Hello,

We refurbish 200 mm cluster tools and rent them out, and their robots get hard use. We need a two-axis wafer handling robot for the vacuum chamber, 300 a year. It turns and extends; the stations do the lifting. Each comes on a storage stand that keeps its underside off the bench.

The robot seats from above on the chamber floor, over a 215 mm opening, on a flat face with eight M6 threads on a 256 mm circle, and a 3 mm dowel hole on that circle, midway between two of them. The floor is 40 mm thick, with room air below, and we can work from both sides. There are 75 mm above the floor's upper face and 400 mm below it. Wafers travel with their underside 54 mm above that face.

Five stations lie 72° apart, with the wafer's centre 450 mm from the axis. Folded, the robot has to turn inside a 500 mm circle. Wafers stand in cassettes at 6.35 mm pitch. The payload is one wafer, 53 g. Empty, we want 100°/s of turning and the full stroke in 2 s; with a wafer, 203 mm/s and 102 mm/s². The wafer should lie within 1 mm of its place on the robot, and the robot should repeat within 0.5 mm at full reach. Our controller must know whether a wafer is aboard.

The chamber is pumped and vented many times a day and must stay tight. While it is vented, the robot also fetches wafers from an outside cassette at one of these stations. A suction line, 0.8 bar below the room, is available then to hold them; we shut its valve before pump-down.

Our controller runs on 24 V. It drives two two-phase stepper motors at 3.8 A a phase, and reads 5 V encoders and sensors.

Sooner or later somebody drives the robot into a closed door at full motor force. It should survive that. One fitter carries it with its stand, so 15 kg at most.

Regards,
Tool rental, engineering

---

**What the chamber and a crash ask for**

1. **The crash sizes the arm.** A wafer at 102 mm/s², 452 mm out, needs 0.23 rad/s². Even 1.2 kg of arm placed wholly at that radius needs 0.245 kg·m² × 0.23 = 0.06 N·m. Reaching 100°/s in 0.2 s needs about 2 N·m. A jam at full motor torque puts 17 N·m into the arm, so that case sets bearings and pins.

2. **Air pushes the robot upward.** Over a seal about 220 mm across, π/4 × 0.22² × 101 kPa = 3.8 kN, or 480 N on each of eight M6 screws. The flange is 6061, 270 mm across. Its O-ring of 3.53 mm lies in a groove 2.7 mm deep, which squeezes it by about 23%. A 3 mm dowel under the rim clocks the flange.

**An arm that folds to one side**

3. **Two parallelograms in series.** A telescopic slide would need 390 mm of sliding guides in the vacuum, which shed particles beside the wafers. A symmetric pair of arms on counter-turning shafts needs both motors in step to extend; one lost step swings the blade sideways. Here one shaft drives one arm, and an idler arm on a pivot 46 mm away keeps the middle link parallel.

4. **Links of 112 mm, swinging 61° each side of square.** The stroke is 4 × 112 × sin 61° = 392 mm, and the wafer's centre runs from 60 to 452 mm. With 100 mm links the swing would be 78°. The parallelogram's working width would then fall from 46 × cos 61° = 22 mm to 9 mm, and its bearing loads would more than double.

5. **Geared elbows keep the blade straight.** Two gears of 115 teeth, module 0.4, sit on the 46 mm spacing. The front one is split, and its springs take out the backlash: 4 × 6 N × 17 mm = 0.4 N·m, or 3.6 N at the wrist.

**Turning without moving the reach**

6. **The extension motor rides on the turning part.** If both motors stood still, each rotation would also drive the arm, and a lost step could run it out. The price is a cable that follows 295°.

7. **Belt, then rope.** One belt stage at 29.6:1 from a 28-tooth pulley needs a wheel 536 mm across. In a gear stage, 0.1 mm of backlash at 64 mm radius becomes 0.7 mm at full reach. So an MXL belt gives 110/28 = 3.93, and a 1 mm stainless rope runs from a 16 mm capstan to a drum. That gives 128/17 = 7.53 for rotation and 104/17 = 6.12 for extension, or 29.6 and 24.0 in all.
   - The size 23 motors hold 0.58 N·m, which gives 17.2 and 13.9 N·m before losses. I count on peaks of 17 and 13 N·m, and rate the axes at 8 and 6.5 N·m.
   - Rated torque pulls 8/0.064 = 125 N and takes half of that off the slack run. The ropes are set to 70 N, so they stay tight up to that torque; in a crash the slack run goes loose.
   - Each rope passes through its capstan, so it can't creep.

**Two shafts through one vacuum wall**

8. **Magnetic-fluid seals.** Lip seals wear and shed, and bellows can't follow 295°. Each shaft has two toothed pole rings and a magnet, with a gap of 0.1 mm. I estimate that the outer seal holds 2.1 bar centred and 1.4 bar at 0.06 mm off centre, and the inner one 2.0 and 1.25 bar.
   - The 40 mm middle shaft is magnetic 420 steel. The inner seal therefore sits in a liner of 303, so that its flux crosses the teeth.
   - The 20 mm inner shaft has a 10 mm bore for the blade's leads and suction tube.

**A blade that fits between wafers**

9. **Thin, and level.** At its tip the blade is 4.5 mm thick with its bonded sheet. Between 0.725 mm wafers at 6.35 mm pitch, 0.56 mm is left on each side. Three set screws therefore level the blade at full reach. Two stand 16 mm apart, so 5° of an M3 screw moves the tip by 0.1 mm.

10. **Pocket, probes and suction.** A 200.3 mm pocket takes wafers up to 200.2 mm. It leaves one of 200 mm 0.15 mm either way along the reach at its floor, and up to 0.36/tan 60° = 0.21 mm more at half the wafer's thickness, since its wall slopes. Its wall stands only at tip and heel, within 52 mm of the blade's middle line, so sideways it leaves up to 0.36 × 100.2/52 = 0.69 mm. The wall slopes at 60°, which centres a wafer up to a friction of 0.58. Two capacitive probes report the wafer. Suction grooves of 98 mm² give 98 × 0.08 = 7.8 N against 0.52 N of weight. To cover the grooves, the wafer lies with its centre about 75 mm behind the pad's rear corners, and the grooves are 17 mm in front of them. Against tipping that leaves 7.8 × 17 to 0.52 × 75, about three to one. The suction holes open into the chamber, so the tool's valve has to shut the line before pump-down; in vacuum the wafer simply rides in the pocket.

**Leads that follow the turning**

11. **A twisting loop.** The flat cable is slit into its cores and gathered in a sleeve, and 260 mm of it hang free under the drive. The controller's lead to the extension motor has to be tied along this loop; how the two hang together is to be tested. The suction hose makes a similar loop. Blade leads twist on the axis.

**Making, at 300 a year**

- Milled 6061: arms, link, wrist caps and bracket, carrier, blade, hanger and motor mount. The flange, collar and drums are turned first.
- Investment-cast A356, then machined: both drive brackets and the motor plate. Their deep shapes would waste plate; they need rounded corners and bored seats.
- Turned 303: housing, liner, spacers, capstans, pivot caps. The housing's bore and the liner are ground.
- 420, turned and ground: both shafts. The elbow gear shafts are also hobbed and hardened; the split gear's loose half is phosphor bronze.
- 430, turned and ground: pole rings.
- Laser-cut 5052: plug plate, anchor plate, lead bracket, flags, carrier cover, blade sheet.
- Stand: welded 19 mm square steel tube with acetal pads. Its lifting yoke is cut from 12 × 6 mm flat bar of 304 and drilled.
- Bought: motors, encoders, bearings, belts, ropes, pulleys, magnets, fluid, O-rings, sensors, connectors.

**Assembly and service**

1. Build the shaft unit upside down; charge each pole ring once it is seated.
2. Bolt the unit under the flange, lower in the inner shaft with its seal, and screw on the collar.
3. Fit the rotation bracket, drum and rope, then the extension drum, bracket and rope.
4. Fit motors and belts, the connector board, and the plug plate with the anchor plate on it; tension the belts by the slots.
5. Add the arm, the carrier with its sensor board, the blade and the leads.
6. Test for leaks, run 200 full strokes, tension both ropes again, and level the blade.

The drives reach almost 150 mm from the axis, so they can't pass the opening. In the tool the flange goes in from above. The drive unit comes from below on four M5 screws, with arm and collar off. Nothing else holds its 7 kg or so over the fitter, so until they are tight it hangs from above, through the flange, by a lifting yoke. That is a steel bar 56 mm long, which passes the flange's 62 mm bore, on two M4 × 40 screws in the collar's threads in the middle shaft. Screwed in by 8 mm, they leave 26 mm under the bar. The inner shaft's head and dowel take 15 mm of that, and a sling from a hoist goes round the bar in the rest. Between jobs the same two screws hold the yoke on the stand's lower rear tube.

**Check against the brief**

- Seat, opening and floor: met, in two halves as above. A 214 mm body enters the 215 mm opening, screws and dowel lie on the 256 mm circle, and the highest pulley ends 14 mm under the floor.
- Height: met; 63 mm of 75 above the floor's face and about 351 of 400 below.
- Wafer plane at 54 mm: met in the pocket, 43.5 + 10.5 = 54 mm. Missed on the suction pad, 45.3 + 10.5 = 55.8 mm: the suction grooves must move into the pocket's floor, since a pad 1.8 mm lower would leave the pocket no wall at the tip.
- Reach and stations: met; 452 mm against 450, and 295° against 288°.
- 500 mm circle: met by the metal, 215 mm in radius; the lead loop's shape is to be tested.
- Cassette pitch: to be tested; 0.56 mm a side asks for careful levelling.
- Payload and speeds: before seal drag, turning takes about 2 of 8 N·m, and the stroke at most 1.2 × 0.224² × 7 = 0.4 of 6.5 N·m; the stroke takes 122/80 + 0.2 = 1.7 s of the 2 allowed. Seal drag is to be tested.
- Wafer within 1 mm: met in the pocket, not assured on the suction pad. In the pocket a wafer of 200 mm can lie 0.69 mm off sideways, and one of 199.8 mm can lie 0.46 × 100.2/52 = 0.89 mm off. In a 201 mm pocket the smaller one could lie 0.81 × 100.5/52 = 1.57 mm off. The price is that the pocket catches wafers 0.35 mm less far off along the reach than that one would, and 0.35 × 100.2/52 = 0.67 mm less sideways. On the suction pad no wall centres a wafer, so it lies as the outside cassette gives it. That stays open; suction grooves in the pocket's floor would settle it too. Repeatability of 0.5 mm: to be tested.
- Wafer signal: two probes; to be tested.
- Vacuum tightness: to be tested.
- Suction grip: to be tested.
- Controller: met; 24 V, 3.8 A a phase, 5 V encoders.
- Crash: to be tested. I estimate 1360 N on an elbow bearing rated at 1460 N static, and 790 N on a wrist bearing rated at 840 N. Those margins are thin; larger bearings would thicken the arm. The elbow gears are hard pressed too. With the arm folded the tip is 168 mm from the axis, so 17 N·m push it with 101 N. At the gears that makes 101 N × 98 mm / 23 mm = 430 N on teeth 2.25 mm wide, or about 1 GPa at the root if one tooth carries it all. These loads are for a steady push. The blow of the moving arm and rotor comes on top and has to be worked out before release; where it exceeds a rating, bearings or gears must grow.
- Hard use: life isn't shown; ropes, belts and twisting leads have to be cycled first.
- Mass: met by estimate, 12.6 kg of 15 with the stand.
- Stand: met for the rigid parts, 368 - 313 = 55 mm above the bench, but the cable loop is drawn only about 7 mm above it. If a real loop touches, the posts must be longer.

Two burdens remain. The seals have no fill port, so recharging means taking the shaft unit apart. Wrap friction hides the rope tension from the spanner, so it is read from the note of the plucked free runs.

design.py (build123d, millimetres) builds the pieces and their assembly, and ends with product, the parts list, where each made piece names the folder of its shop programs. Its other words: bodies: what moves as one, the first standing still; joins: how the copies of a body hold; joints: a tree, each at 0 in the pose drawn; loops: pins that close a linkage; couples: gears, screws, belts and cables; cables: drawn only; order: each copy with the way it comes from, and how far; show: about six seconds of the product at work; yearly: how many are made in a year; spec: the ratings, loads, sizes and flows of such a product; drives: what moves each axis; tools: tool points with their payload; tolerances: datums, sizes and fits that matter, by piece. Part 1 of 5:

FILE: design.py
"""Two-axis vacuum robot for 200 mm wafers, on its storage stand.

Heights count from the top face of the flange. The blade points to -x and the arm folds to -y.
"""
import math

from build123d import *


UP, DOWN, RIGHT, LEFT, BACK, FRONT = (0, 0, 1), (0, 0, -1), (1, 0, 0), (-1, 0, 0), (0, 1, 0), (0, -1, 0)
CENTRE = [(0, 0)]
PITCH = {2: 0.4, 2.5: 0.45, 3: 0.5, 4: 0.7, 5: 0.8, 6: 1, 12: 1}
CLEARANCE = {2: 2.4, 2.5: 2.9, 3: 3.4, 4: 4.5, 5: 5.5, 6: 6.6}
SOCKET_HEAD = {2.5: (4.5, 2), 3: (5.5, 2.5), 4: (7, 3), 5: (8.5, 4), 6: (10, 5)}  # ISO 4762: head, key
COUNTERBORE = {2.5: 5, 3: 6, 4: 8, 5: 9.5, 6: 11}
SUNK_HEAD = 2.24  # ISO 10642: head over thread
LEAD_IN, PRESS, RING_FIT = 0.5, 0.02, 0.008  # chamfer of a seat; interference of a pressed pin, and of a bearing's ring
DOWEL_POSITION, REGISTER_POSITION = 0.015, 0.025  # zones for the axis of a reamed dowel hole, and of a turned register


def polar(radius, angle, centre=(0, 0)):
    return centre[0] + radius * math.cos(math.radians(angle)), centre[1] + radius * math.sin(math.radians(angle))


def bolt_circle(radius, count, start=0):
    return [polar(radius, start + 360 * k / count) for k in range(count)]


def turned_by(points, angle, origin=(0, 0)):
    return [polar(y, angle + 90, polar(x, angle, origin)) for x, y in points]


def seat(x, y, z, way=UP):
    """The mouth of a hole, or the seat of a screw's head; its z axis points out of the work."""
    return Plane(origin=(x, y, z), z_dir=way).location


def seats(points, z, way=UP):
    return [seat(x, y, z, way) for x, y in points]


# Stand
DECK_HEIGHT = 368
STAND_ANGLE = -12
TUBE, TUBE_WALL, TUBE_CORNER = 19, 2, 2.5
STAND_X, STAND_FRONT, STAND_BACK = 128, -92, 121.5  # middles of the side and rear tubes; the front ends
STAND_CAP_T, PAD_T, SLEEVE_HOLE_D = 2, 6, 10.2
PAD_SCREWS_Y, REAR_PAD_SCREW_X = (-76, 95), 110

# Flange. Chamber face: eight M6 on a circle of 256
FLANGE_D, FLANGE_T = 270, 10.5
FLANGE_HOLES = bolt_circle(STAND_X, 8)
FLANGE_COUNTERBORE = 6.5
FLANGE_DOWEL, FLANGE_DOWEL_SEAT = [polar(STAND_X, -67.5)], 5  # clocks the robot in the chamber
DISH_D, DISH_FLOOR = 176, -23  # depth
CONE_D, CONE_TOP, CONE_END_D, CONE_END = 214, -20, 187, -36.5
BOSS_D, BOSS_END = 98, -53.5
GAUGE_HOLES = [polar(93, 22 + side + spread) for side in (0, 180) for spread in (-16, 16)]
MAIN_CORD, MAIN_GROOVE_W, MAIN_GROOVE_DEPTH = 3.53, 5.4, 2.7
FACE_CORD, FACE_GROOVE_D, FACE_GROOVE_DEPTH = 2, 67.4, 1.55

# Shaft housing, bearings 6808 and outer fluid seal
HOUSING_D, HOUSING_FLANGE_D, HOUSING_FLANGE_END, HOUSING_END = 67, 100, -60, -113.5
SPIGOT_D, SPIGOT_TOP, CLAMP_D = 62, -47, 66
HOUSING_SCREWS = bolt_circle(41, 4, -22.5)
RETAINER_T, RETAINER_GAP, RETAINER_SCREWS = 3, 0.8, bolt_circle(29.5, 4, 22.5)  # the gap is more than the stack's tolerance of 0.6, so the screws always clamp the stack
MAIN_BEARING = (40, 52, 7)
MAIN_LIP_D, MAIN_SHOULDER_D = 48.5, 44
MAIN_BEARING_TOP, MAIN_BEARING_END = -50, HOUSING_END + 2
RETAINER_END = HOUSING_END - RETAINER_GAP - RETAINER_T
# Pole rings, their bores and the journals are ground. Fits and run-out add up to 0.06, so the teeth never touch the shaft.
POLE_W, FLUID_GAP, POLE_FIT, POLE_CORD = 8, 0.1, 0.02, 1.5
POLE_GROOVE_W, POLE_GROOVE_DEPTH, POLE_RELIEF = 2, 1.2, 0.5
POLE_TEETH, POLE_TOOTH_W, POLE_NOTCH_W, POLE_NOTCH_DEPTH, POLE_LEAD_IN, FLUID_BEAD = 5, 0.5, 1.1, 0.8, 0.3, 0.4
POLE_NOTCHES = [POLE_LEAD_IN + POLE_TOOTH_W + k * (POLE_TOOTH_W + POLE_NOTCH_W) for k in range(POLE_TEETH - 1)]
OUTER_MAGNET, INNER_MAGNET = (43, 51, 5), (23, 31, 4)
OUTER_SEAL_TOP = MAIN_BEARING_TOP - MAIN_BEARING[2]
OUTER_SEAL_END = OUTER_SEAL_TOP - 2 * POLE_W - OUTER_MAGNET[2]
SLEEVE_L = OUTER_SEAL_END - MAIN_BEARING_END - MAIN_BEARING[2]

# Middle and inner shaft, bearings 6804 and inner fluid seal
MIDDLE_TOP, MIDDLE_HEAD_D, MIDDLE_HEAD_END, MIDDLE_END, MIDDLE_BORE = -6, 56, -42, -166.5, 28
MIDDLE_THREAD_TOP, MIDDLE_PITCH, MIDDLE_KEY_Z, MIDDLE_KEY_ANGLE = -156, 1.5, -134, 180
INNER_BEARING = (20, 32, 7)
INNER_SHOULDER_D, SPACER_D, SPACER_SEAT = 23.5, 27, 1.5
INNER_SEAL_TOP = MIDDLE_TOP - INNER_BEARING[2]
INNER_SEAL_END = INNER_SEAL_TOP - 2 * POLE_W - INNER_MAGNET[2]
# The middle shaft is magnetic. A liner and a spacer of 303 keep it 3 mm and more off the pole rings, so the flux crosses the ten teeth.
LINER_D, SEAL_SPACER_T = 39, 3
LINER_END, LINER_GROOVE_Z = INNER_SEAL_END - SEAL_SPACER_T, MIDDLE_TOP - 4
INNER_TOP, INNER_HEAD_D, INNER_HEAD_END, INNER_END, INNER_BORE = 5, 30, -5, -224.5, 10
INNER_THREAD_TOP, INNER_PITCH, INNER_KEY_L = -215, 1, 32
DRUM_KEY = (4, 25, 2.5, 1.8)  # DIN 6885 A: width, length, depth in the shaft, depth in the hub
MIDDLE_NUT, INNER_NUT = (58, 9, 6, 2.5), (32, 6, 4, 2)  # DIN 981, KM8 and KM4: outside, height, width and depth of the slots
# Each nut is run up to a light preload of its shaft's bearings; its friction ring and the drum's set screw keep that setting.
FEEDTHROUGH_THREAD, FEEDTHROUGH_THREAD_L, FEEDTHROUGH_L = 12, 9, 10
GLAND_SEAT_D, GLAND_SEAT_L, GLAND_CORD, GLAND_GROOVE_D, GLAND_GROOVE_W, GLAND_GROOVE_Z, GLAND_L = 10.5, 18, 1, 8.9, 1.4, 13.5, 16  # the feedthrough seals in a fine-bored seat
GLAND_LEAD_IN = 15  # degrees: a cone from the thread's core into that seat eases the O-ring in

# Collar
COLLAR_D, COLLAR_TOP, COLLAR_END, COLLAR_HUB_D, COLLAR_HUB_END, COLLAR_BORE = 146, 1, -4, 62, -9, 31
COLLAR_SCREWS, COLLAR_DOWEL, COLLAR_SEAT = bolt_circle(23.5, 6), [polar(23.5, 90)], -3.4
# With the collar off, the lifting yoke holds the drive unit by two of these threads. It is kept on the stand's tie
YOKE_W, YOKE_T, YOKE_X, YOKE_SCREWS = 12, 6, 60, [COLLAR_SCREWS[k] for k in (0, 3)]

# Belt stages: MXL, 2.032 pitch, 1/4 inch wide
BELT_PITCH, BELT_W, BELT_TEETH, BELT_BACK, BELT_LAND, BELT_TOOTH = 2.032, 6.35, 142, 0.4, 0.254, 0.5
SMALL_TEETH, BIG_TEETH, BELT_CENTRES = 28, 110, 69
SMALL_R, BIG_R = (teeth * BELT_PITCH / (2 * math.pi) for teeth in (SMALL_TEETH, BIG_TEETH))
BELT_HEIGHT = 12.5  # over the motor's face
BIG_FACE, BIG_HUB_D, BIG_L, BIG_BELT_Z, BIG_SCREW_Z = 12, 32.5, 22, 5.5, 17
SMALL_HUB_D, SMALL_HUB_L, SMALL_FACE, SMALL_FLANGE_D, SMALL_LIFT = 19, 5.5, 10, 20, 3.5

# Motors. Face: NEMA 23
MOTOR_D, MOTOR_L, MOTOR_FLANGE_T, MOTOR_PILOT_D, MOTOR_SHAFT_D, MOTOR_SHAFT_L = 56.4, 50.8, 5, 38.1, 6.35, 20.6
MOTOR_SCREWS = [(sx * 47.14 / 2, sy * 47.14 / 2) for sx, sy in ((1, 1), (-1, 1), (1, -1), (-1, -1))]
MOTOR_SEAMS, MOTOR_TIE_Z, MOTOR_SEAT_T, PILOT_BORE, PILOT_DEPTH = (-14.5, -32.5), -29, 5.5, MOTOR_PILOT_D + 0.1, 6
ENCODER_W, ENCODER_NOSE, ENCODER_H = 30, 26, 18.3
ENCODER_SCREWS = [(-9.5, 0), (9.5, 0)]

# Rope stages
ROPE_D, CAPSTAN_D, CAPSTAN_SHOULDER_D = 1, 16, 11
CAPSTAN_BEARING, CAPSTAN_LIP_D = (8, 19, 6), 16.5  # 698
CAPSTAN_JOURNAL_D = CAPSTAN_BEARING[0] + RING_FIT
CAPSTAN_PLAY = 0.3  # end play of the outer rings between the bore's lip and the plate that shuts them in
DRUM_LIP, DRUM_LIP_W = 0.8, 1.2
ROPE_PITCH, ROPE_CROSSING, ROPE_LEAD_IN = 1.1, 1.35, 150  # turn to turn; between the two free runs; degrees from a coil to its cross hole
ROPE_HOLE_D, ROPE_GROOVE_DEPTH, ROPE_STOP_D, ROPE_STOP_L, ROPE_SLIT_W, ROPE_WAY_W = 2.5, 1.5, 2.2, 2.5, 1.2, 2.5
# A rope's upper end bends into a hole that passes its stop, and a slit seat behind the hole holds it.
ANCHOR_POCKET_D, ANCHOR_HOLE_D, ANCHOR_BEND = 19, 3, 4
ROPE_SEAT_D, ROPE_SEAT_T, ROPE_SEAT_SPIGOT = 6, 2, 2
# Its lower end lies twice round a spool under the drum, which takes up 53 mm a turn, and is then clamped
# The ropes are 7 x 49, made for a capstan of 15 diameters, and run at 70 N: 11% of their breaking load, and above the 62 N that rated torque takes off the slack run.
# The tension is read on the free runs, which then ring at 1380 Hz (rotation) and 1550 Hz (extension), and is set again after 200 full strokes.
SPOOL_D, SPOOL_ROOM_D, SPOOL_H, SPOOL_FLANGE_T, SPOOL_HEX, SPOOL_HEX_H, SPOOL_SCREW_L = 16, 20, 6, 1, 13, 5, 20
SPOOL_SLIT_X, SPOOL_SLIT_DEPTH, SPOOL_SLIT_BEND, SPOOL_TURNS = 5.5, 2.4, 3, 2
SPOOL_WAY_BEND, SPOOL_WAY_DEPTH, SPOOL_ROPE_Z = 8, 3.5, 2.5  # the channel from the spool to the rim
KEY_SCREW, KEY_SCREW_L = 5, 6  # a set screw on each drum's key takes out its play

# Rotation drive; its capstan lies on -y of the bracket
ROTATION_ANGLE, ROTATION_CAPSTAN = 10, (0, -87)
ROTATION_RANGE = (-45, 250)
BRACKET_TOP, BRACKET_END, BRACKET_RING_D = -107, -115.5, 92
FRAME_W, FRAME_FRONT, FRAME_BACK, FRAME_END = 34, -106, -84, -169.5
WINDOW_W, WINDOW_TOP, WINDOW_FLOOR = 25, -117, -162
EAR_X, EAR_FRONT, EAR_BACK, SLIT_Y, SLIT_W, CLAMP_SCREW_X = 50, -44, 14, -20, 2, 43
BRACKET_MID = (BRACKET_TOP + BRACKET_END) / 2
LUG_X, LUG_W, LUG_SCREW_PITCH, LUG_THREAD_L = -23, 22, 12, 7
STOP_AT, STOP_BLOCK, STOP_TOP, STOP_END, STOP_TRAVEL = (43, 1), 9, -112, -124, 3
PLATE_SCREWS = [(0, ROTATION_CAPSTAN[1] + side * 14) for side in (-1, 1)]
PLATE_TOP, PLATE_FOOT_TOP, PLATE_FOOT_X, PLATE_FOOT_W, PLATE_FOOT_EDGE, PLATE_STEP_X = -88, -100, (-28, 13), 40, 1.2, -20
ROTATION_MOTOR_ANGLE, ROTATION_MOTOR_TURN, ROTATION_ENCODER_TURN = 188, -30, -45
ROTATION_MOTOR = polar(BELT_CENTRES, ROTATION_MOTOR_ANGLE, ROTATION_CAPSTAN)
ROTATION_MOTOR_FACE = PLATE_TOP - MOTOR_SEAT_T
ROTATION_PULLEY_Z = ROTATION_MOTOR_FACE + BELT_HEIGHT - BIG_BELT_Z
ROTATION_DRUM_D, ROTATION_HUB_TOP, ROTATION_DRUM_TOP, ROTATION_DRUM_END = 127, -120, -134, -157
ROTATION_ROPE_Z, ROTATION_ROPE_TURNS, ROTATION_ROPE_HOLES, CAPSTAN_TURN = -142.5, (3, 9, 1, 1), (-157, -134.5), -137
ROTATION_ROPE_LIVE = (180, 270)  # degrees of the drum's wraps, toward the seat and the spool, that lie at the pitch at which the rope walks along the capstan
ROTATION_ANCHOR, ROTATION_POCKET = (-46, -137.5), [(41.5, -12), (41.5, 3)]  # angle and height of the hole; the pocket's ends, with x along the hole
ROTATION_SPOOL = (115, 45)  # angle of its channel
ROTATION_STOP_PINS, STOP_PIN_D, STOP_PIN_L, STOP_PIN_SEAT = [polar(41, 73), polar(41, 107)], 8, 24, 10
ROTATION_KEY_SCREW_Z, ROTATION_HUB_D = -127, 60
DRUM_CLIP = (49, 60)  # radius and angle of a clip for the extension sensor's lead
DISC_Z, DISC_T, DISC_R, DISC_FLAG_R, DISC_BORE = -119, 1, 61.5, 64.5, 98
DISC_POSTS = bolt_circle(54, 3, 0)
PLUG_PLATE_Y, PLUG_PLATE_T, PLUG_PLATE_X, PLUG_PLATE_TAB = 71.5, 2, (-77, 34), 16
PLUG_PLATE_TOP, PLUG_PLATE_MID, PLUG_PLATE_END = -100, -116, -134
POWER_PLUG_AT, POWER_PLUG_SCREWS, POWER_PLUG_NOSE = (-63, -108), (-10, 10), (11, 8)  # its nose passes through the plate
BASE_SOCKET_AT, BASE_SOCKET_SCREWS, PLUG_PLATE_APRON = (-26, -126), (-14, 14), (-46, 24)
HOME_HEADER_AT, HOME_HEADER_SCREWS = (17, -117), (-10, 10)
STANDOFF_L, BASE_SOCKET_EAR_T = 20, 2.5  # the flat cable hangs outside the circle of the extension sensor's plug
# The anchor plate, on those standoffs, holds the fixed ends of the flat cable and the suction hose
ANCHOR_Y, ANCHOR_X, ANCHOR_Z, ANCHOR_TAB_Y = PLUG_PLATE_Y + PLUG_PLATE_T + STANDOFF_L, (-54, -7), (-157, -121), 117
FLAT_CLAMP_Z, FLAT_CLAMP_SCREWS, FLAT_CLAMP = -148, (-10.5, 10.5), (28, 8, 3.5)
PORT_AT, PORT_CLIP_Z = (111, -127), -152  # on the tab, outside the circle that the extension motor sweeps
P_CLIP_T, P_CLIP_W, P_CLIP_REACH = 1.2, 8, 6  # band, width, and from the lead's side to the screw
CLIP_STUD, CLIP_THREAD_L = 6, 7
SENSOR_LEAD_D, BUNDLE_D, LEAD_D, TUBE_D = 4.5, 5.2, 1.4, 3
# For its service loop the flat cable is slit into single cores and gathered in a braided sleeve, so that it can twist
LOOP_D, LOOP_END_AT = 6, (125, -205)
ANCHOR_LEG_Y, ANCHOR_LEG_END = (120, 140), -212  # the tab's leg holds the loop's fixed end outside the circle of belt and motor
CLIP_AT = (62, -108)
SENSOR_SCREWS, SENSOR_WINDOW = (-9.5, 9.5), (7, 12)

# Extension drive; its capstan lies on -y of its bracket
EXTENSION_ANGLE, EXTENSION_CAPSTAN, HANGER_ANGLE = 264, (0, -74), 25.5
CRADLE_W, CRADLE_OUT, CRADLE_POST, CRADLE_PAD = 34, -96, -87, (-62, -31)
CRADLE_TOP, CRADLE_ROOF, CRADLE_FLOOR, CRADLE_END, CRADLE_IN, CRADLE_STOP = -171.5, -180.5, -197.5, -205, -45, -41
CRADLE_SCREWS, CRADLE_DOWELS, CRADLE_GROOVE = [(-9, -36), (9, -36)], [(0, -35), (0, -52)], (3.02, 4.5)  # the bracket slides in over the dowels, and the rope pulls it against the outer one
CRADLE_CLIP_Y = -58  # a standoff here leads the sensor's lead down between flag and pulley
HANGER_SCREWS = [(0, EXTENSION_CAPSTAN[1] + side * 15) for side in (-1, 1)]
HANGER_W, HANGER_L, HANGER_T, HANGER_HEAD_D = 31, 104.5, 6, 42
HANGER_ARM_END, HANGER_ARM_W, HANGER_ARM_ROOT = (90, 0), 12, 6  # the arm holds the flat cable under the flag and away from the belt
MOUNT_TOP, MOUNT_LIP_END, EXTENSION_MOTOR_FACE = CRADLE_END - HANGER_T, -217.5, -235
MOUNT_BLOCK_X, MOUNT_BLOCK_Y, MOUNT_LIP_Y = -21, -13, -30.5
MOUNT_SCREWS = [(-9.5, -20), (9.5, -20)]
EXTENSION_PULLEY_Z = EXTENSION_MOTOR_FACE + BELT_HEIGHT + BIG_BELT_Z
EXTENSION_DRUM_D, EXTENSION_DRUM_TOP, EXTENSION_DRUM_END, EXTENSION_HUB_D, EXTENSION_HUB_END = 103, -182, -196, 36, -216
EXTENSION_ROPE_Z, EXTENSION_ROPE_TURNS, EXTENSION_ROPE_HOLES, EXTENSION_ROPE_LIVE = -190.5, (4, 2, 1, 0), (-196, -183), (240, 60)
EXTENSION_ANCHOR, EXTENSION_POCKET = (EXTENSION_ANGLE - 90, -185.5), [(32.5, -9), (32.5, 9)]  # a driver reaches the bracket's screws through this pocket
EXTENSION_SPOOL = (-100, 29)
DRUM_SLOT, DRUM_SLOT_W, DRUM_SLOT_DEPTH = [polar(23, 3), polar(38, 3)], 2, 2  # in its top
EXTENSION_STOP_PINS, EXTENSION_KEY_SCREW_Z = [polar(47, 128), polar(47, -58)], -206
FLAG_ANGLE, FLAG_T, FLAG_SPAN, FLAG_REACH, FLAG_SCREWS = 46, 1, 114, (28, 67), [polar(38, -30), polar(38, 30)]
SENSOR_ANGLE, SENSOR_W, SENSOR_PAD, SENSOR_LEG = -6, 17, (54, 62), (73, 77)
SENSOR_EARS_W, SENSOR_EARS_END, SENSOR_ARM_TOP, SENSOR_ARM_END, SENSOR_LEG_END = 30, -162, -167, -173, -211
SENSOR_BRACKET_SCREWS, SENSOR_Z = [(sum(SENSOR_PAD) / 2, y) for y in (-12, 12)], EXTENSION_DRUM_END - FLAG_T / 2
LEAD_ANGLE, LEAD_T, LEAD_W, LEAD_Y, LEAD_END, LEAD_TAPER, UNION_AT = 20, 1.5, 28, 22, -250, (7, -232), (8, -245)
POST_D, POST_L = 6.5, 48

# Connector board, upright beside the extension motor: y along it, then height
BOARD_T, BOARD_SPACER, BOARD_THREAD_L = 1.6, 5, 6.5
BOARD_X = MOTOR_D / 2 + BOARD_SPACER
BOARD_Y, BOARD_Z, BOARD_TAB_Y, BOARD_TAB_TOP = (-28.5, 19.5), (-216, -306), -37, -256
BOARD_SCREWS = [(-17.5, -221), (10, EXTENSION_MOTOR_FACE + MOTOR_SEAT_T / 2)]
LATCH_HEADER_AT, ENCODER_HEADER_AT, SIGNAL_HEADERS_AT = (-9, -242), (-8, -270), [(11, -284), (-19.5, -292)]  # the last two: home sensor, blade sensors
BOARD_CLIPS = [(14.5, -267), (14.5, -299)]  # for the home sensor's lead; on a standoff, for blade leads and hose under the shaft
GUARD_D, GUARD_Y, GUARD_Z, GUARD_SCREWS_Z, GUARD_SCREW_SUNK = 18.5, -33, (-252, -313), (-266, -298), 4.5

# Linkage
LINK, SPAN, SWING, OVERRUN, POSE = 112, 46, 61, 2, 41  # link length; pivot spacing; degrees each side of square, on to the stops, and as drawn
LOWER_END, LOWER_TOP = 3, 22.5
LINK_END, LINK_SEAM, LINK_ROOF, LINK_TOP, LINK_BOSS_TOP = 23.5, 27.5, 32.4, 33.7, 36.5
LINK_R, LINK_BOSS_D, LINK_ROOM_D, LINK_NOTCH, LINK_DOWEL_D = 25.5, 33, 48, (9, 3), 2.5
ELBOWS = [(-SPAN / 2, 0), (SPAN / 2, 0)]
LINK_DOWELS, LINK_SCREW, GUIDE_SCREWS = [(0, -13.5), (0, 13.5)], [(0, 20)], [(-7.5, -21.3), (7.5, -21.3)]
UPPER_END, UPPER_TOP, RELIEF_D = 34.5, 51.5, 38
# The worst load is the blade's tip stopped at peak torque with the arm folded: 1360 N on an elbow bearing (C0 1460 N), and 790 N on a wrist bearing (C0 840 N).
PIVOT_BEARING, PIVOT_FLANGE = (17, 26, 5), (28, 1.1)  # F6803, in the arms and the middle link
PIVOT_JOURNAL_D, PIVOT_SEAT_D = PIVOT_BEARING[0] - RING_FIT, PIVOT_BEARING[1] - RING_FIT  # the inner rings slide, the outer ones are pressed
PIVOT_SHOULDER_D, PIVOT_THREAD_L, STUD_RELIEF, SHIM_T = 20, 8, 1.5, 0.5
PIVOT_SPRING = (17.2, 22, 0.3, 0.9)  # wave washer, 1.6 high when free: inside, outside, sheet, fitted height. It preloads all bearings of its shaft with 50 N
CAP_D, CAP_T, CAP_STUD, CAP_HOLE_D, CAP_HOLES = 27.5, 1.7, 7, 2, [(-11, 0), (11, 0)]
CAP_ROOM_D = PIVOT_FLANGE[0] + 0.4  # a bearing's flange passes it
LOWER_BOSS_TOP, UPPER_BOSS_END = LINK_END - PIVOT_FLANGE[1] - SHIM_T, LINK_BOSS_TOP + PIVOT_FLANGE[1] + SHIM_T
STACK_END, STACK_TOP, SHAFT_SHORT = LOWER_END + CAP_T, UPPER_TOP - CAP_T, 0.3  # the caps' faces. A cap seats on a shaft's free end; the keyed end is short, so there it clamps the arm
GEAR_MODULE, GEAR_TEETH, GEAR_W, GEAR_BACKLASH = 0.4, 115, 4, 0.03
# The front gear is split. Four springs of 6 N spread its halves against both flanks of the rear gear: 0.4 N m, or 3.6 N at the wrist
GEAR_SPLIT, LOOSE_GEAR_W, LOOSE_GEAR_BORE, GEAR_WASHER_D, GEAR_SETTING_D = 0.25, 1.7, PIVOT_SHOULDER_D + 0.1, 22, 2
SPRING_WIRE, SPRING_D, SPRING_COILS, SPRING_FREE, SPRING_L, SPRING_R, SPRING_COUNT, SPRING_ROOM = 0.4, 2.4, 10, 10.2, 8, 17, 4, 2.5
GEAR_LEAD = math.degrees(GEAR_BACKLASH / (SPAN / 2))  # how far each half stands off the middle of the play
GEAR_Z = (LINK_END + LINK_BOSS_TOP) / 2
GEAR_HUB = LINK_BOSS_TOP + PIVOT_FLANGE[1] - PIVOT_BEARING[2] - GEAR_Z  # from the gear's middle to the link's bearings
SPLIT_SHAFT_ENDS, GEAR_SHAFT_ENDS = (STACK_END - GEAR_Z, STACK_TOP - GEAR_Z - SHAFT_SHORT), (GEAR_Z - STACK_TOP, GEAR_Z - STACK_END - SHAFT_SHORT)  # free, keyed
ELBOW_KEY, ELBOW_KEY_Z = (5, 10, 3, 2.3), 13.7
HUB_SLOT_ANGLE, HUB_SLOT_W, HUB_SLOT_FLOOR, HUB_SCREW_SEAT = 60, 7, 8, 15
HUB_SCREWS, HUB_DOWEL = bolt_circle(11.5, 4, 45), [(-11.5, 0)]
DRIVE_BOSSES, DRIVE_KNEES = (17, 15), ([(30, 21), (82, 21)], [(26, -1, 14), (88, -1, 14)])
IDLER_BOSSES, IDLER_KNEES = (18, 16.5), ([(27, 0, 14), (86, 0, 14)], [(87, -23.5)])
NOSE_R, NOSE_TOP, IDLER_TURN, IDLER_FOOT, IDLER_SCREW_SEAT = 18, 33, -20, (21, 45), 26
IDLER_SCREWS, IDLER_DOWELS = [(x, y) for x in (-10, 10) for y in (27, 39)], [(0, 27), (0, 39)]
IDLER_HEAD_D, IDLER_HEAD_T = 22, 2.5
FRONT_ARM = (17, 1, 10.5, 70, 72)  # boss radius, side of the knee, the forearm's angle, outer and inner knee from the wrist
REAR_ARM = (15, -1, 13, 91, 80)
WRIST_R, WRIST_TOP, FORK_FLOOR, FORK_ROOF, FORK_THROAT, WRIST_CAP_L, SLOPE_L = 11, 48, 38.5, 44, 13, 32, 48
WRIST_SCREWS, WRIST_DOWELS = [(-23, -5), (-23, 5)], [(-17, 0), (-26.5, 0)]
WRIST_BEARING, WRIST_FLANGE, WRIST_LAND_D, WRIST_LAND = (10, 19, 5), (21, 1), 12.5, 0.4  # F6800, with the flanges inside the fork
WRIST_SPRING = (10.2, 16, 0.2, 0.8)  # wave washer, 1.2 high when free: 30 N hold the lug down on its lower bearing
LUG_END, LUG_TOP = FORK_FLOOR + WRIST_FLANGE[1], FORK_ROOF - WRIST_FLANGE[1] - WRIST_SPRING[3]
WRIST_SEAT_D, WRIST_PIN_D, WRIST_PIN_L = WRIST_BEARING[1] - RING_FIT, WRIST_BEARING[0] - 0.01, 12  # the pin slides in the bearings
WRIST_PIN_SEAT_D, WRIST_PIN_LEAD = WRIST_PIN_D - 0.03, 0.5

# Carrier and blade, from the rear wrist
WRISTS = [(-SPAN, 0), (0, 0)]
WRIST_LUG_R, WRIST_BAR_X, WRIST_BAR_Y, WRIST_BAR_Z = 9.5, (-58, 12), 12.5, (35, 47.5)
WRIST_BAR_SCREWS, WRIST_BAR_MID = [-SPAN / 2 + side * 3.5 for side in (-1, 1)], 40.5
WRIST_WEB_Y, WRIST_WEB_W, WRIST_WEB_T, WRIST_WEB_ROOT = 2.5, 24, 3.5, 5.1  # ties the lugs together, between the bearings' flanges
WRIST_BOSS_W, WRIST_BOSS_H = 13, 7  # round the screws, between the forks' sweeps
WRIST_BAR_DOWELS, WRIST_BAR_DOWEL_SEAT = [x for x, _ in WRISTS], 3.5  # one behind each wrist
CARRIER_SLOT = (3.02, 1)  # for the front dowel: width, and room along the bar
CARRIER_X, CARRIER_Y, CARRIER_END, CARRIER_TOP, COVER_T = (-139.5, 13), (17.5, 52), 34, 45.5, 2
POCKET_X, POCKET_Y, POCKET_FLOOR = (-131, 5), (24.5, 49), 36
COVER_SCREWS = [(-135.5, 43), (-70, 21), (9, 43)]
LEAD_NOTCH, TUBE_NOTCH_X, NOTCH_FLOOR = (29, 6), (-116, -92), 39.5
SENSOR_BOARD, SENSOR_BOARD_AT, SENSOR_BOARD_Z, SENSOR_BOARD_PADS, SENSOR_BOARD_SCREWS = (92, 17), (-70, 40), 38.5, 26, [(-43, 3), (43, 3)]
WAFER_X, WAFER_POCKET_D = -256, 200.3  # for a SEMI M1 wafer of 200
SHELF_R = 105  # about the wafer's centre: the shelf stays 5 clear of the wafers below in a cassette
BLADE_TIP, BLADE_ROOT, BLADE_W, BLADE_CORNER = -364, -140, 104, 6
BLADE_HEEL = [(-164, -52), (BLADE_ROOT, -12)]
BLADE_END, BLADE_TOP, TIP_TOP, GUARD_TOP, SHEET_T = 41.3, 43.5, 45.3, 47.5, 0.5
RAMP_ANGLE, GUARD_ANGLE = 60, 30  # the pocket's wall centres a wafer up to a friction of 0.58; the rear guard slopes back above it
RAMP_TOP_D = WAFER_POCKET_D + 2 * (TIP_TOP - BLADE_TOP) / math.tan(math.radians(RAMP_ANGLE))
SLOT_X, SLOT_L, SLOT_W, SLOT_CORNER = -246, 62, 10, 1.6
# The blade stands on three set screws, which level it at full reach, and two screws between them pull it down: +-4 mm at the tip, 0.1 mm for 5 degrees of a key
LEVELLING_SCREWS, BLADE_SCREWS, LEVELLING_GAP, LEVELLING_SCREW_L = [(-159, 47), (-143, 47), (-145, -8)], [(-151, 47), (-145.5, -1)], 0.8, 6
PROBES, PROBE_SIZE, PROBE_T = [(-326, -28.5), (-326, 28.5)], (22, 24), 0.5
BARB_Y, BARB_Z, RISER_X, SUCTION_X = 8, 44.4, -146, -360
SUCTION_HOLES = [(SUCTION_X, y) for y in (-36, -22, 22, 36)]
CHANNEL_W, CHANNEL_DEPTH, SUCTION_GROOVE, BARB_THREAD_L = 3, 1, 0.3, 5
SUCTION_D, RISER_D, PROBE_LEAD_D = 1.5, 2, 5
SUCTION_WAY = [(RISER_X, BARB_Y), (-155, 4), (-190, -47), (-352, -47), (SUCTION_X, -39), (SUCTION_X, 38)]
LEAD_WAYS = [[PROBES[1], (BLADE_ROOT + 3, LEAD_NOTCH[0])], [PROBES[0], (-285, PROBES[1][1])]]

# Wire guides on the middle link
GUIDE_X, GUIDE_Y, GUIDE_H, GUIDE_WAY_W, GUIDE_BEND, GUIDE_SEAT, GUIDE_SPACER, GUIDE_HEAD_D = (-11, 15), (-30.5, -18.5), 14.5, 6, 9, 11, 4, 4.6
GUIDE_CORNER, GUIDE_FOOT = 2, 1
WIRE_PLATE_X, WIRE_PLATE_Z, WIRE_PLATE_T, WIRE_PLATE_SCREWS = (-6, 15), (1, 14), 0.8, [(-3.2, 11.5), (12, 3.4)]


# Features


def section(points):
    """Half a section through a round piece: (radius, height), and a chamfer as a third number."""
    corners = []
    for k, (r, z, *cut) in enumerate(points):
        here = Vector(r, z)
        corners += [here + (Vector(*points[n % len(points)][:2]) - here).normalized() * cut[0] for n in (k - 1, k + 1)] if cut else [here]
    with BuildSketch(Plane.XZ) as half:
        Polygon(*corners, align=None)
    return half.sketch


def turn(points, mode=Mode.ADD):
    revolve(section(points), Axis.Z, mode=mode)


def pad(sketch, z0, z1, mode=Mode.ADD):
    extrude(Pos(0, 0, z0) * sketch, z1 - z0, dir=UP, mode=mode)


def pocket(sketch, z0, z1):
    pad(sketch, z0, z1, Mode.SUBTRACT)


def rod(d, z0, z1, at=CENTRE, mode=Mode.ADD):
    with Locations(*[(x, y, (z0 + z1) / 2) for x, y in at]):
        Cylinder(d / 2, abs(z1 - z0), mode=mode)


def bore(d, z0, z1, at=CENTRE):
    rod(d, z0, z1, at, Mode.SUBTRACT)


def block(xs, ys, zs, mode=Mode.ADD):
    with Locations((sum(xs) / 2, sum(ys) / 2, sum(zs) / 2)):
        Box(abs(xs[1] - xs[0]), abs(ys[1] - ys[0]), abs(zs[1] - zs[0]), mode=mode)


def both(size, middle=0):
    return middle - size / 2, middle + size / 2


def rectangle(xs, ys, corner=0):
    with BuildSketch() as shape:
        with Locations((sum(xs) / 2, sum(ys) / 2)):
            Rectangle(abs(xs[1] - xs[0]), abs(ys[1] - ys[0]))
        if corner:
            fillet(shape.vertices(), corner)
    return shape.sketch


def outline(points):
    """A polygon; a third number rounds that corner."""
    with BuildSketch() as shape:
        Polygon(*[p[:2] for p in points], align=None)
        for x, y, *radius in points:
            if radius:
                fillet(shape.vertices().sort_by_distance((x, y, 0))[0], radius[0])
    return shape.sketch


def slots(ends, width):
    with BuildSketch() as shape:
        for a, b in ends:
            SlotCenterPoint(((a[0] + b[0]) / 2, (a[1] + b[1]) / 2), b, width)
    return shape.sketch


def hole(steps, places, point=False):
    """A stepped hole at each place: (diameter, depth) pairs along its wall, from the mouth down."""
    d, depth = steps[-1]
    wall = [(0, 0), *[(d / 2, -depth) for d, depth in steps], (0, -depth - (d / 2 * math.tan(math.radians(20)) if point else 0))]
    cutter = revolve(section(wall), Axis.Z, mode=Mode.PRIVATE)
    with Locations(*places):
        add(cutter, mode=Mode.SUBTRACT)


def drilled(d, depth, places, point=False):
    hole([(d, 0), (d, depth)], places, point)


def tapped(size, depth, places):
    """A blind thread, with its core drilled two pitches further."""
    core = size - PITCH[size]
    hole([(size, 0), (size, depth), (core, depth), (core, depth + 2 * PITCH[size])], places, True)


def counterbored(size, sunk, depth, places, head=None):
    head = head or COUNTERBORE[size]
    hole([(head, 0), (head, sunk), (CLEARANCE[size], sunk), (CLEARANCE[size], depth)], places)


def countersunk(size, depth, places):
    hole([(SUNK_HEAD * size, 0), (CLEARANCE[size], (SUNK_HEAD * size - CLEARANCE[size]) / 2), (CLEARANCE[size], depth)], places)


def seat_bore(d, depth, places, lead=LEAD_IN):
    hole([(d + 2 * lead, 0), (d, lead), (d, depth)], places)


def dowel_hole(d, depth, places):
    hole([(d + 0.6, 0), (d, 0.3), (d, depth), (d - 0.2, depth), (d - 0.2, depth + 0.7)], places, True)


def key_place(d, key, z):
    """The floor of a keyseat on the +x side of a shaft."""
    return Plane(origin=(d / 2 - key[2], 0, z), x_dir=UP, z_dir=RIGHT).location


def key_outline(width, length):
    return slots([(((width - length) / 2, 0), ((length - width) / 2, 0))], width)


def keyseat(d, key, z, length=None):
    extrude(key_place(d, key, z) * key_outline(key[0], length or key[1]), key[0], dir=RIGHT, mode=Mode.SUBTRACT)


def keyway(d, key, z0, z1, x=0, way=1):
    block((x, x + way * (d / 2 + key[3])), both(key[0]), (z0, z1), Mode.SUBTRACT)


def round_edges(part, heights, radius):
    """Rounds the outline of the flat faces at these heights."""
    faces = [f for f in part.faces().filter_by(Plane.XY) if any(abs(f.center().Z - z) < 0.01 for z in heights)]
    fillet([e for f in faces for e in f.outer_wire().edges()], radius)


# Stand

STAND_TOP = -FLANGE_T - PAD_T - TUBE / 2  # middle of the upper tubes
STAND_LOW = -DECK_HEIGHT + TUBE / 2
SIDE_L, POST_HEIGHT, RAIL_L = STAND_BACK - STAND_FRONT - STAND_CAP_T, STAND_TOP - STAND_LOW, 2 * STAND_X - TUBE
ARM_HOLES = [STAND_BACK - y for y in PAD_SCREWS_Y]


def tube(length, mitres):
    """Square tube from x = 0 to length; a mitre leaves the +z side long."""
    with BuildPart() as piece:
        with BuildSketch(Plane.YZ.offset(-TUBE)):
            RectangleRounded(TUBE, TUBE, TUBE_CORNER)
            RectangleRounded(TUBE - 2 * TUBE_WALL, TUBE - 2 * TUBE_WALL, TUBE_CORNER - TUBE_WALL, mode=Mode.SUBTRACT)
        extrude(amount=length + 2 * TUBE)
        split(bisect_by=Plane(origin=(0, 0, 0), z_dir=(1, 0, mitres[0])))
        split(bisect_by=Plane(origin=(length, 0, 0), z_dir=(-1, 0, mitres[1])))
    return piece.part


def make_stand_foot():
    return tube(SIDE_L, (1, 0))


def make_stand_arm():
    with BuildPart() as arm:
        add(tube(SIDE_L, (1, 0)))
        drilled(4, TUBE, seats([(x, 0) for x in ARM_HOLES], TUBE / 2))  # tapped through both walls
        hole([(SLEEVE_HOLE_D, 0), (SLEEVE_HOLE_D, TUBE / 2), (CLEARANCE[6], TUBE / 2), (CLEARANCE[6], TUBE)], [seat(STAND_BACK, 0, TUBE / 2)])  # for a sleeve round the bolt
    return arm.part


def make_stand_post():
    return tube(POST_HEIGHT, (1, 1))


def make_stand_tie():
    with BuildPart() as tie:
        add(tube(RAIL_L, (0, 0)))
        hole([(CLEARANCE[4], 0), (CLEARANCE[4], TUBE / 2), (4, TUBE / 2), (4, TUBE)], [seat(RAIL_L / 2 + YOKE_X + x, TUBE / 2, 0, BACK) for x, _ in YOKE_SCREWS])  # the far wall is tapped
    return tie.part


def make_stand_rail():
    with BuildPart() as rail:
        add(tube(RAIL_L, (0, 0)))
        drilled(4, TUBE, seats([(x, 0) for x in both(2 * REAR_PAD_SCREW_X, RAIL_L / 2)], TUBE / 2))
    return rail.part


def make_stand_cap():
    with BuildPart() as cap:
        pad(rectangle(both(TUBE), both(TUBE), TUBE_CORNER), 0, STAND_CAP_T)
    return cap.part


def make_lifting_yoke():
    """As long as the middle shaft's head is wide, so it passes the flange's bore."""
    with BuildPart() as yoke:
        pad(rectangle(both(MIDDLE_HEAD_D), both(YOKE_W), 2), 0, YOKE_T)
        bore(CLEARANCE[4], 0, YOKE_T, YOKE_SCREWS)
    return yoke.part


def make_side_pad():
    with BuildPart() as strip:
        block(both(TUBE), (STAND_FRONT, STAND_BACK - TUBE / 2), (-PAD_T, 0))
        countersunk(4, PAD_T, seats([(0, y) for y in PAD_SCREWS_Y], 0))
        bore(CLEARANCE[6], -PAD_T, 0)
    return strip.part


def make_rear_pad():
    with BuildPart() as strip:
        block(both(2 * STAND_X + TUBE), both(TUBE), (-PAD_T, 0))
        countersunk(4, PAD_T, seats([(x, 0) for x in both(2 * REAR_PAD_SCREW_X)], 0))
    return strip.part

# Flange and shaft unit


def make_flange():
    with BuildPart() as flange:
        turn([(SPIGOT_D / 2, DISH_FLOOR, 1), (DISH_D / 2 + DISH_FLOOR, DISH_FLOOR), (DISH_D / 2, 0), (FLANGE_D / 2, 0, 0.5), (FLANGE_D / 2, -FLANGE_T, 0.5),
              (CONE_D / 2, -FLANGE_T), (CONE_D / 2, CONE_TOP), (CONE_END_D / 2, CONE_END), (BOSS_D / 2, CONE_END), (BOSS_D / 2, BOSS_END, 0.5),
              (FACE_GROOVE_D / 2, BOSS_END), (FACE_GROOVE_D / 2, BOSS_END + FACE_GROOVE_DEPTH), (SPIGOT_D / 2, BOSS_END + FACE_GROOVE_DEPTH, 0.3)])
        inner, outer = CONE_D / 2 + 0.2, CONE_D / 2 + MAIN_GROOVE_W
        turn([(inner, -FLANGE_T), (outer, -FLANGE_T), (outer, MAIN_GROOVE_DEPTH - FLANGE_T), (inner, MAIN_GROOVE_DEPTH - FLANGE_T)], Mode.SUBTRACT)
        counterbored(6, FLANGE_COUNTERBORE, FLANGE_T, seats(FLANGE_HOLES, 0))
        tapped(4, 8, seats(GAUGE_HOLES, 0))
        tapped(5, 10, seats(HOUSING_SCREWS, BOSS_END, DOWN))
        dowel_hole(3 - PRESS, FLANGE_DOWEL_SEAT, seats(FLANGE_DOWEL, -FLANGE_T, DOWN))
    return flange.part


def make_housing():
    with BuildPart() as housing:
        spigot = SPIGOT_D / 2 - 0.02
        turn([(MAIN_LIP_D / 2, SPIGOT_TOP, 0.3), (spigot, SPIGOT_TOP, 1), (spigot, BOSS_END), (HOUSING_FLANGE_D / 2, BOSS_END, 0.5), (HOUSING_FLANGE_D / 2, HOUSING_FLANGE_END, 0.5),
              (HOUSING_D / 2, HOUSING_FLANGE_END), (HOUSING_D / 2, BRACKET_TOP), (CLAMP_D / 2, BRACKET_TOP), (CLAMP_D / 2, HOUSING_END, 0.5),
              (MAIN_BEARING[1] / 2, HOUSING_END, 0.8), (MAIN_BEARING[1] / 2, MAIN_BEARING_TOP), (MAIN_LIP_D / 2, MAIN_BEARING_TOP)])
        bore(CLEARANCE[5], HOUSING_FLANGE_END, BOSS_END, HOUSING_SCREWS)
        tapped(2.5, 5.5, seats(RETAINER_SCREWS, HOUSING_END, DOWN))
    return housing.part


def ring(inside, outside, width, edge=0.0):
    with BuildPart() as piece:
        turn([(d / 2, z, edge) if edge else (d / 2, z) for d, z in ((inside, 0), (outside, 0), (outside, width), (inside, width))])
    return piece.part


def make_bearing_retainer():
    inside, spigot, rim, top = MAIN_LIP_D / 2, MAIN_BEARING[1] / 2 - 0.05, CLAMP_D / 2 - 0.1, MAIN_BEARING_END - RETAINER_END
    with BuildPart() as retainer:
        turn([(inside, 0), (rim, 0), (rim, RETAINER_T), (spigot, RETAINER_T), (spigot, top, 0.3), (inside, top)])
        countersunk(2.5, RETAINER_T, seats(RETAINER_SCREWS, 0, DOWN))
    return retainer.part


def make_bearing_sleeve():
    return ring(MAIN_LIP_D - 0.5, MAIN_BEARING[1] - 0.1, SLEEVE_L, 0.3)


def make_drum_spacer():
    return ring(MAIN_BEARING[0] + 0.1, MAIN_SHOULDER_D, MAIN_BEARING_END - ROTATION_HUB_TOP, 0.3)


def pole_ring(bearing):
    """Five narrow teeth hold the magnetic fluid against the shaft; the relieved face lies on a bearing's outer ring. Its seat guides it over the shaft."""
    inner, outer, land = bearing[0] / 2 + FLUID_GAP, (bearing[1] - POLE_FIT) / 2, bearing[1] / 2 - 1.8
    low, high = both(POLE_GROOVE_W, POLE_W / 2)
    groove = bearing[1] / 2 - POLE_GROOVE_DEPTH
    notches = [corner for z in POLE_NOTCHES[::-1] for corner in ((inner, z + POLE_NOTCH_W), (inner + POLE_NOTCH_DEPTH, z + POLE_NOTCH_W), (inner + POLE_NOTCH_DEPTH, z), (inner, z))]
    with BuildPart() as pole:
        turn([(inner, 0, POLE_LEAD_IN), (outer, 0, 0.3), (outer, low), (groove, low), (groove, high), (outer, high), (outer, POLE_W, 0.3),
              (land, POLE_W), (land, POLE_W - POLE_RELIEF), (inner, POLE_W - POLE_RELIEF, POLE_LEAD_IN), *notches])
    return pole.part


def make_outer_pole_ring():
    return pole_ring(MAIN_BEARING)


def make_inner_pole_ring():
    return pole_ring(INNER_BEARING)


def seal_fluid(bearing):
    """One pole ring's charge: a bead at each tooth."""
    shaft, tooth, top = bearing[0] / 2, bearing[0] / 2 + FLUID_GAP, POLE_W - POLE_RELIEF - POLE_LEAD_IN
    beads = [corner for low in POLE_NOTCHES for high in [low + POLE_NOTCH_W]
             for corner in ((tooth, low), (tooth + FLUID_BEAD, low), (tooth, low + FLUID_BEAD), (tooth, high - FLUID_BEAD), (tooth + FLUID_BEAD, high), (tooth, high))]
    with BuildPart() as fluid:
        turn([(shaft, top), (shaft, POLE_LEAD_IN), (tooth, POLE_LEAD_IN), *beads, (tooth, top)])
    return fluid.part


def make_seal_liner():
    inside, outside, groove, (low, high) = INNER_BEARING[1] / 2, LINER_D / 2 - 0.02, LINER_D / 2 - POLE_GROOVE_DEPTH, both(POLE_GROOVE_W, LINER_GROOVE_Z)
    top = MIDDLE_TOP - 0.1  # the collar seats on the shaft, and shuts the liner in
    with BuildPart() as liner:
        turn([(inside, LINER_END, 0.8), (outside, LINER_END, 0.5), (outside, low), (groove, low), (groove, high), (outside, high), (outside, top, 0.3), (inside, top, 0.3)])
    return liner.part


def make_seal_spacer():
    return ring(MIDDLE_BORE, INNER_BEARING[1] + PRESS, SEAL_SPACER_T, 0.3)


def threaded_end(d, pitch, top, end):
    """A relief groove and the thread under it, down to the shaft's end."""
    return [(d / 2, top + 2 * pitch), (d / 2 - 0.8 * pitch, top + 2 * pitch), (d / 2 - 0.8 * pitch, top), (d / 2, top), (d / 2, end, 0.7 * pitch)]


def make_middle_shaft():
    d, seat_r, head = MAIN_BEARING[0], INNER_BEARING[1] / 2, MIDDLE_HEAD_D / 2 - 0.02
    with BuildPart() as shaft:
        turn([(LINER_D / 2, MIDDLE_TOP, 0.8), (head, MIDDLE_TOP, 0.5), (head, MIDDLE_HEAD_END, 0.5), (MAIN_SHOULDER_D / 2, MIDDLE_HEAD_END), (MAIN_SHOULDER_D / 2, MAIN_BEARING_TOP),
              (d / 2, MAIN_BEARING_TOP), *threaded_end(d, MIDDLE_PITCH, MIDDLE_THREAD_TOP, MIDDLE_END), (seat_r - RING_FIT / 2, MIDDLE_END, 0.5), (seat_r - RING_FIT / 2, MIDDLE_END + INNER_BEARING[2]),
              (MIDDLE_BORE / 2, MIDDLE_END + INNER_BEARING[2]), (MIDDLE_BORE / 2, LINER_END), (LINER_D / 2, LINER_END)])
        tapped(4, 8.5, seats(COLLAR_SCREWS, MIDDLE_TOP))
        dowel_hole(3, 5, seats(turned_by(COLLAR_DOWEL, -MIDDLE_KEY_ANGLE), MIDDLE_TOP))
        keyseat(d, DRUM_KEY, MIDDLE_KEY_Z)
    return shaft.part


def make_inner_shaft():
    d, head, pitch = INNER_BEARING[0], INNER_HEAD_D / 2 - 0.02, PITCH[FEEDTHROUGH_THREAD]
    core, gland, mouth = (FEEDTHROUGH_THREAD - pitch) / 2, GLAND_SEAT_D / 2, INNER_END + FEEDTHROUGH_THREAD_L + 2 * pitch
    with BuildPart() as shaft:
        turn([(INNER_BORE / 2, INNER_TOP, 1), (head, INNER_TOP, 0.5), (head, INNER_HEAD_END, 0.3), (INNER_SHOULDER_D / 2, INNER_HEAD_END), (INNER_SHOULDER_D / 2, MIDDLE_TOP),
              (d / 2, MIDDLE_TOP), *threaded_end(d, INNER_PITCH, INNER_THREAD_TOP, INNER_END), (core, INNER_END), (core, mouth),
              (gland, mouth + (core - gland) / math.tan(math.radians(GLAND_LEAD_IN))), (gland, INNER_END + GLAND_SEAT_L), (INNER_BORE / 2, INNER_END + GLAND_SEAT_L + LEAD_IN)])
        drilled(FEEDTHROUGH_THREAD, FEEDTHROUGH_THREAD_L, [seat(0, 0, INNER_END, DOWN)])
        tapped(3, 7, seats(HUB_SCREWS, INNER_TOP))
        dowel_hole(3 - PRESS, 4, seats(HUB_DOWEL, INNER_TOP))
        keyseat(d, DRUM_KEY, EXTENSION_HUB_END, 2 * INNER_KEY_L)  # open at the end: the key goes in after the drum
    return shaft.part


def make_shaft_spacer():
    inside, length = INNER_BEARING[0] / 2 + 0.05, MIDDLE_END - EXTENSION_DRUM_TOP + SPACER_SEAT
    with BuildPart() as spacer:  # its foot stands in a seat of the drum and spans the keyway; its step meets the inner ring alone
        turn([(inside, 0, 0.3), (SPACER_D / 2, 0, 0.3), (SPACER_D / 2, length - 2, 0.3), (INNER_SHOULDER_D / 2, length - 2), (INNER_SHOULDER_D / 2, length, 0.3), (inside, length, 0.3)])
    return spacer.part


def make_collar():
    with BuildPart() as collar:
        turn([(COLLAR_BORE / 2, COLLAR_TOP, 0.5), (COLLAR_D / 2, COLLAR_TOP, 0.8), (COLLAR_D / 2, COLLAR_END, 0.5), (COLLAR_HUB_D / 2, COLLAR_END), (COLLAR_HUB_D / 2, COLLAR_HUB_END, 0.3),
              (MIDDLE_HEAD_D / 2, COLLAR_HUB_END, 0.5), (MIDDLE_HEAD_D / 2, MIDDLE_TOP), (COLLAR_BORE / 2, MIDDLE_TOP, 0.5)])
        counterbored(4, COLLAR_TOP - COLLAR_SEAT, COLLAR_TOP - MIDDLE_TOP, seats(COLLAR_SCREWS, COLLAR_TOP))
        bore(3 - PRESS, MIDDLE_TOP, COLLAR_TOP, COLLAR_DOWEL)
        bore(4, COLLAR_END, COLLAR_TOP, turned_by(IDLER_SCREWS, IDLER_TURN, (-SPAN, 0)))
        bore(3 - PRESS, COLLAR_END, COLLAR_TOP, turned_by(IDLER_DOWELS, IDLER_TURN, (-SPAN, 0)))
    return collar.part


# Rotation drive

CLAMP_HEAD_D, CLAMP_HEAD_DEPTH = 7.5, 3
CLAMP_SCREW_SEAT = seat(CLAMP_SCREW_X, EAR_FRONT + CLAMP_HEAD_DEPTH, BRACKET_MID, FRONT)
LUG_SEATS = [seat(x, PLUG_PLATE_Y, BRACKET_MID, BACK) for x in both(LUG_SCREW_PITCH, LUG_X)]


def window_sketch():
    return Plane.XZ.offset(-FRAME_FRONT + 5) * rectangle(both(WINDOW_W), (WINDOW_FLOOR, WINDOW_TOP), 2)


def rotation_bracket_casting():
    half, (lug_left, lug_right) = FRAME_W / 2, both(LUG_W, LUG_X)
    with BuildPart() as casting:
        with BuildSketch() as plan:
            Circle(BRACKET_RING_D / 2)
            add(outline([(-half, 0), (-half, FRAME_FRONT, 2), (half, FRAME_FRONT, 2), (half, EAR_FRONT, 22), (EAR_X, EAR_FRONT, 3), (EAR_X, EAR_BACK, 6), (0, EAR_BACK)]))
            add(outline([(lug_left, 0), (lug_right, 0), (lug_right, PLUG_PLATE_Y, 2), (lug_left, PLUG_PLATE_Y, 2)]))
            for corner, radius in (((-half, -43), 22), ((lug_left, 31), 6), ((lug_right, 44), 6)):
                fillet(plan.vertices().sort_by_distance((*corner, 0))[0], radius)
        pad(plan.sketch, BRACKET_END, BRACKET_TOP)
        with BuildSketch() as frame:
            add(rectangle(both(FRAME_W), (FRAME_FRONT, FRAME_BACK), 2))
            with Locations(ROTATION_CAPSTAN):
                Circle(WINDOW_W / 2)
        pad(frame.sketch, FRAME_END, BRACKET_END)
        extrude(window_sketch(), 50, dir=BACK, mode=Mode.SUBTRACT)
        round_edges(casting, [BRACKET_TOP], 1.2)
    return casting.part


def make_rotation_bracket():
    with BuildPart() as bracket:
        add(rotation_bracket_casting())
        seat_bore(CLAMP_D, BRACKET_TOP - BRACKET_END, [seat(0, 0, BRACKET_TOP)], 0.2)
        seat_bore(CAPSTAN_BEARING[1], BRACKET_TOP - WINDOW_FLOOR + CAPSTAN_BEARING[2], [seat(*ROTATION_CAPSTAN, BRACKET_TOP)])
        bore(CAPSTAN_LIP_D, FRAME_END, WINDOW_FLOOR, [ROTATION_CAPSTAN])
        bore(5, WINDOW_TOP, BRACKET_TOP, PLATE_SCREWS[:1])
        bore(5, BRACKET_END, BRACKET_TOP, PLATE_SCREWS[1:])
        block((20, EAR_X), both(SLIT_W, SLIT_Y), (BRACKET_END, BRACKET_TOP), Mode.SUBTRACT)
        counterbored(4, CLAMP_HEAD_DEPTH, SLIT_Y - EAR_FRONT, [seat(CLAMP_SCREW_X, EAR_FRONT, BRACKET_MID, FRONT)], CLAMP_HEAD_D)
        tapped(4, 9.5, [seat(CLAMP_SCREW_X, SLIT_Y + SLIT_W / 2, BRACKET_MID, FRONT)])
        x, y = STOP_AT
        pocket(slots([((x, y - STOP_TRAVEL), (x, y))], CLEARANCE[5]), BRACKET_END, BRACKET_TOP)
        pocket(rectangle(both(STOP_BLOCK + 0.2, x), (y - STOP_TRAVEL - 5, y + 6), 2.1), BRACKET_END, STOP_TOP)
        tapped(3, LUG_THREAD_L, LUG_SEATS)
    return bracket.part


def make_stop_block():
    with BuildPart() as stop:
        pad(rectangle(both(STOP_BLOCK), both(STOP_BLOCK), 1), STOP_END, STOP_TOP)
        bore(5, STOP_END, STOP_TOP)
    return stop.part


PLATE_MOTOR_SCREWS = turned_by(MOTOR_SCREWS, ROTATION_MOTOR_TURN, ROTATION_MOTOR)
PLATE_SLOTS = [((x - 9, y), (x + 4, y)) for x, y in PLATE_SCREWS]


def plate_cove(x, z, way):
    """The fillet in an inside corner of the step; it opens toward +x and up (way 1), or the other way."""
    corners = [(x + way * u, z + way * v, *radius) for u, v, *radius in ((-1, -1), (2, -1), (2, 0), (0, 0, 1.5), (0, 2), (-1, 2))]
    return extrude(Plane.XZ.offset(-ROTATION_CAPSTAN[1]) * outline(corners), PLATE_FOOT_W / 2 - 2, both=True, mode=Mode.PRIVATE)


def motor_plate_foot():
    """Its fork holds the capstan's upper bearing down."""
    (front, back), (gap_front, gap_back) = both(PLATE_FOOT_W, ROTATION_CAPSTAN[1]), both(CAPSTAN_LIP_D, ROTATION_CAPSTAN[1])
    with BuildPart() as foot:
        pad(outline([(PLATE_FOOT_X[0], front), (PLATE_FOOT_X[1], front, 4), (PLATE_FOOT_X[1], gap_front, 3), (-14, gap_front, 6), (-14, gap_back, 6), (PLATE_FOOT_X[1], gap_back, 3),
                     (PLATE_FOOT_X[1], back, 4), (PLATE_FOOT_X[0], back)]), BRACKET_TOP, PLATE_FOOT_TOP)
        round_edges(foot, [PLATE_FOOT_TOP], PLATE_FOOT_EDGE)
    return foot.part
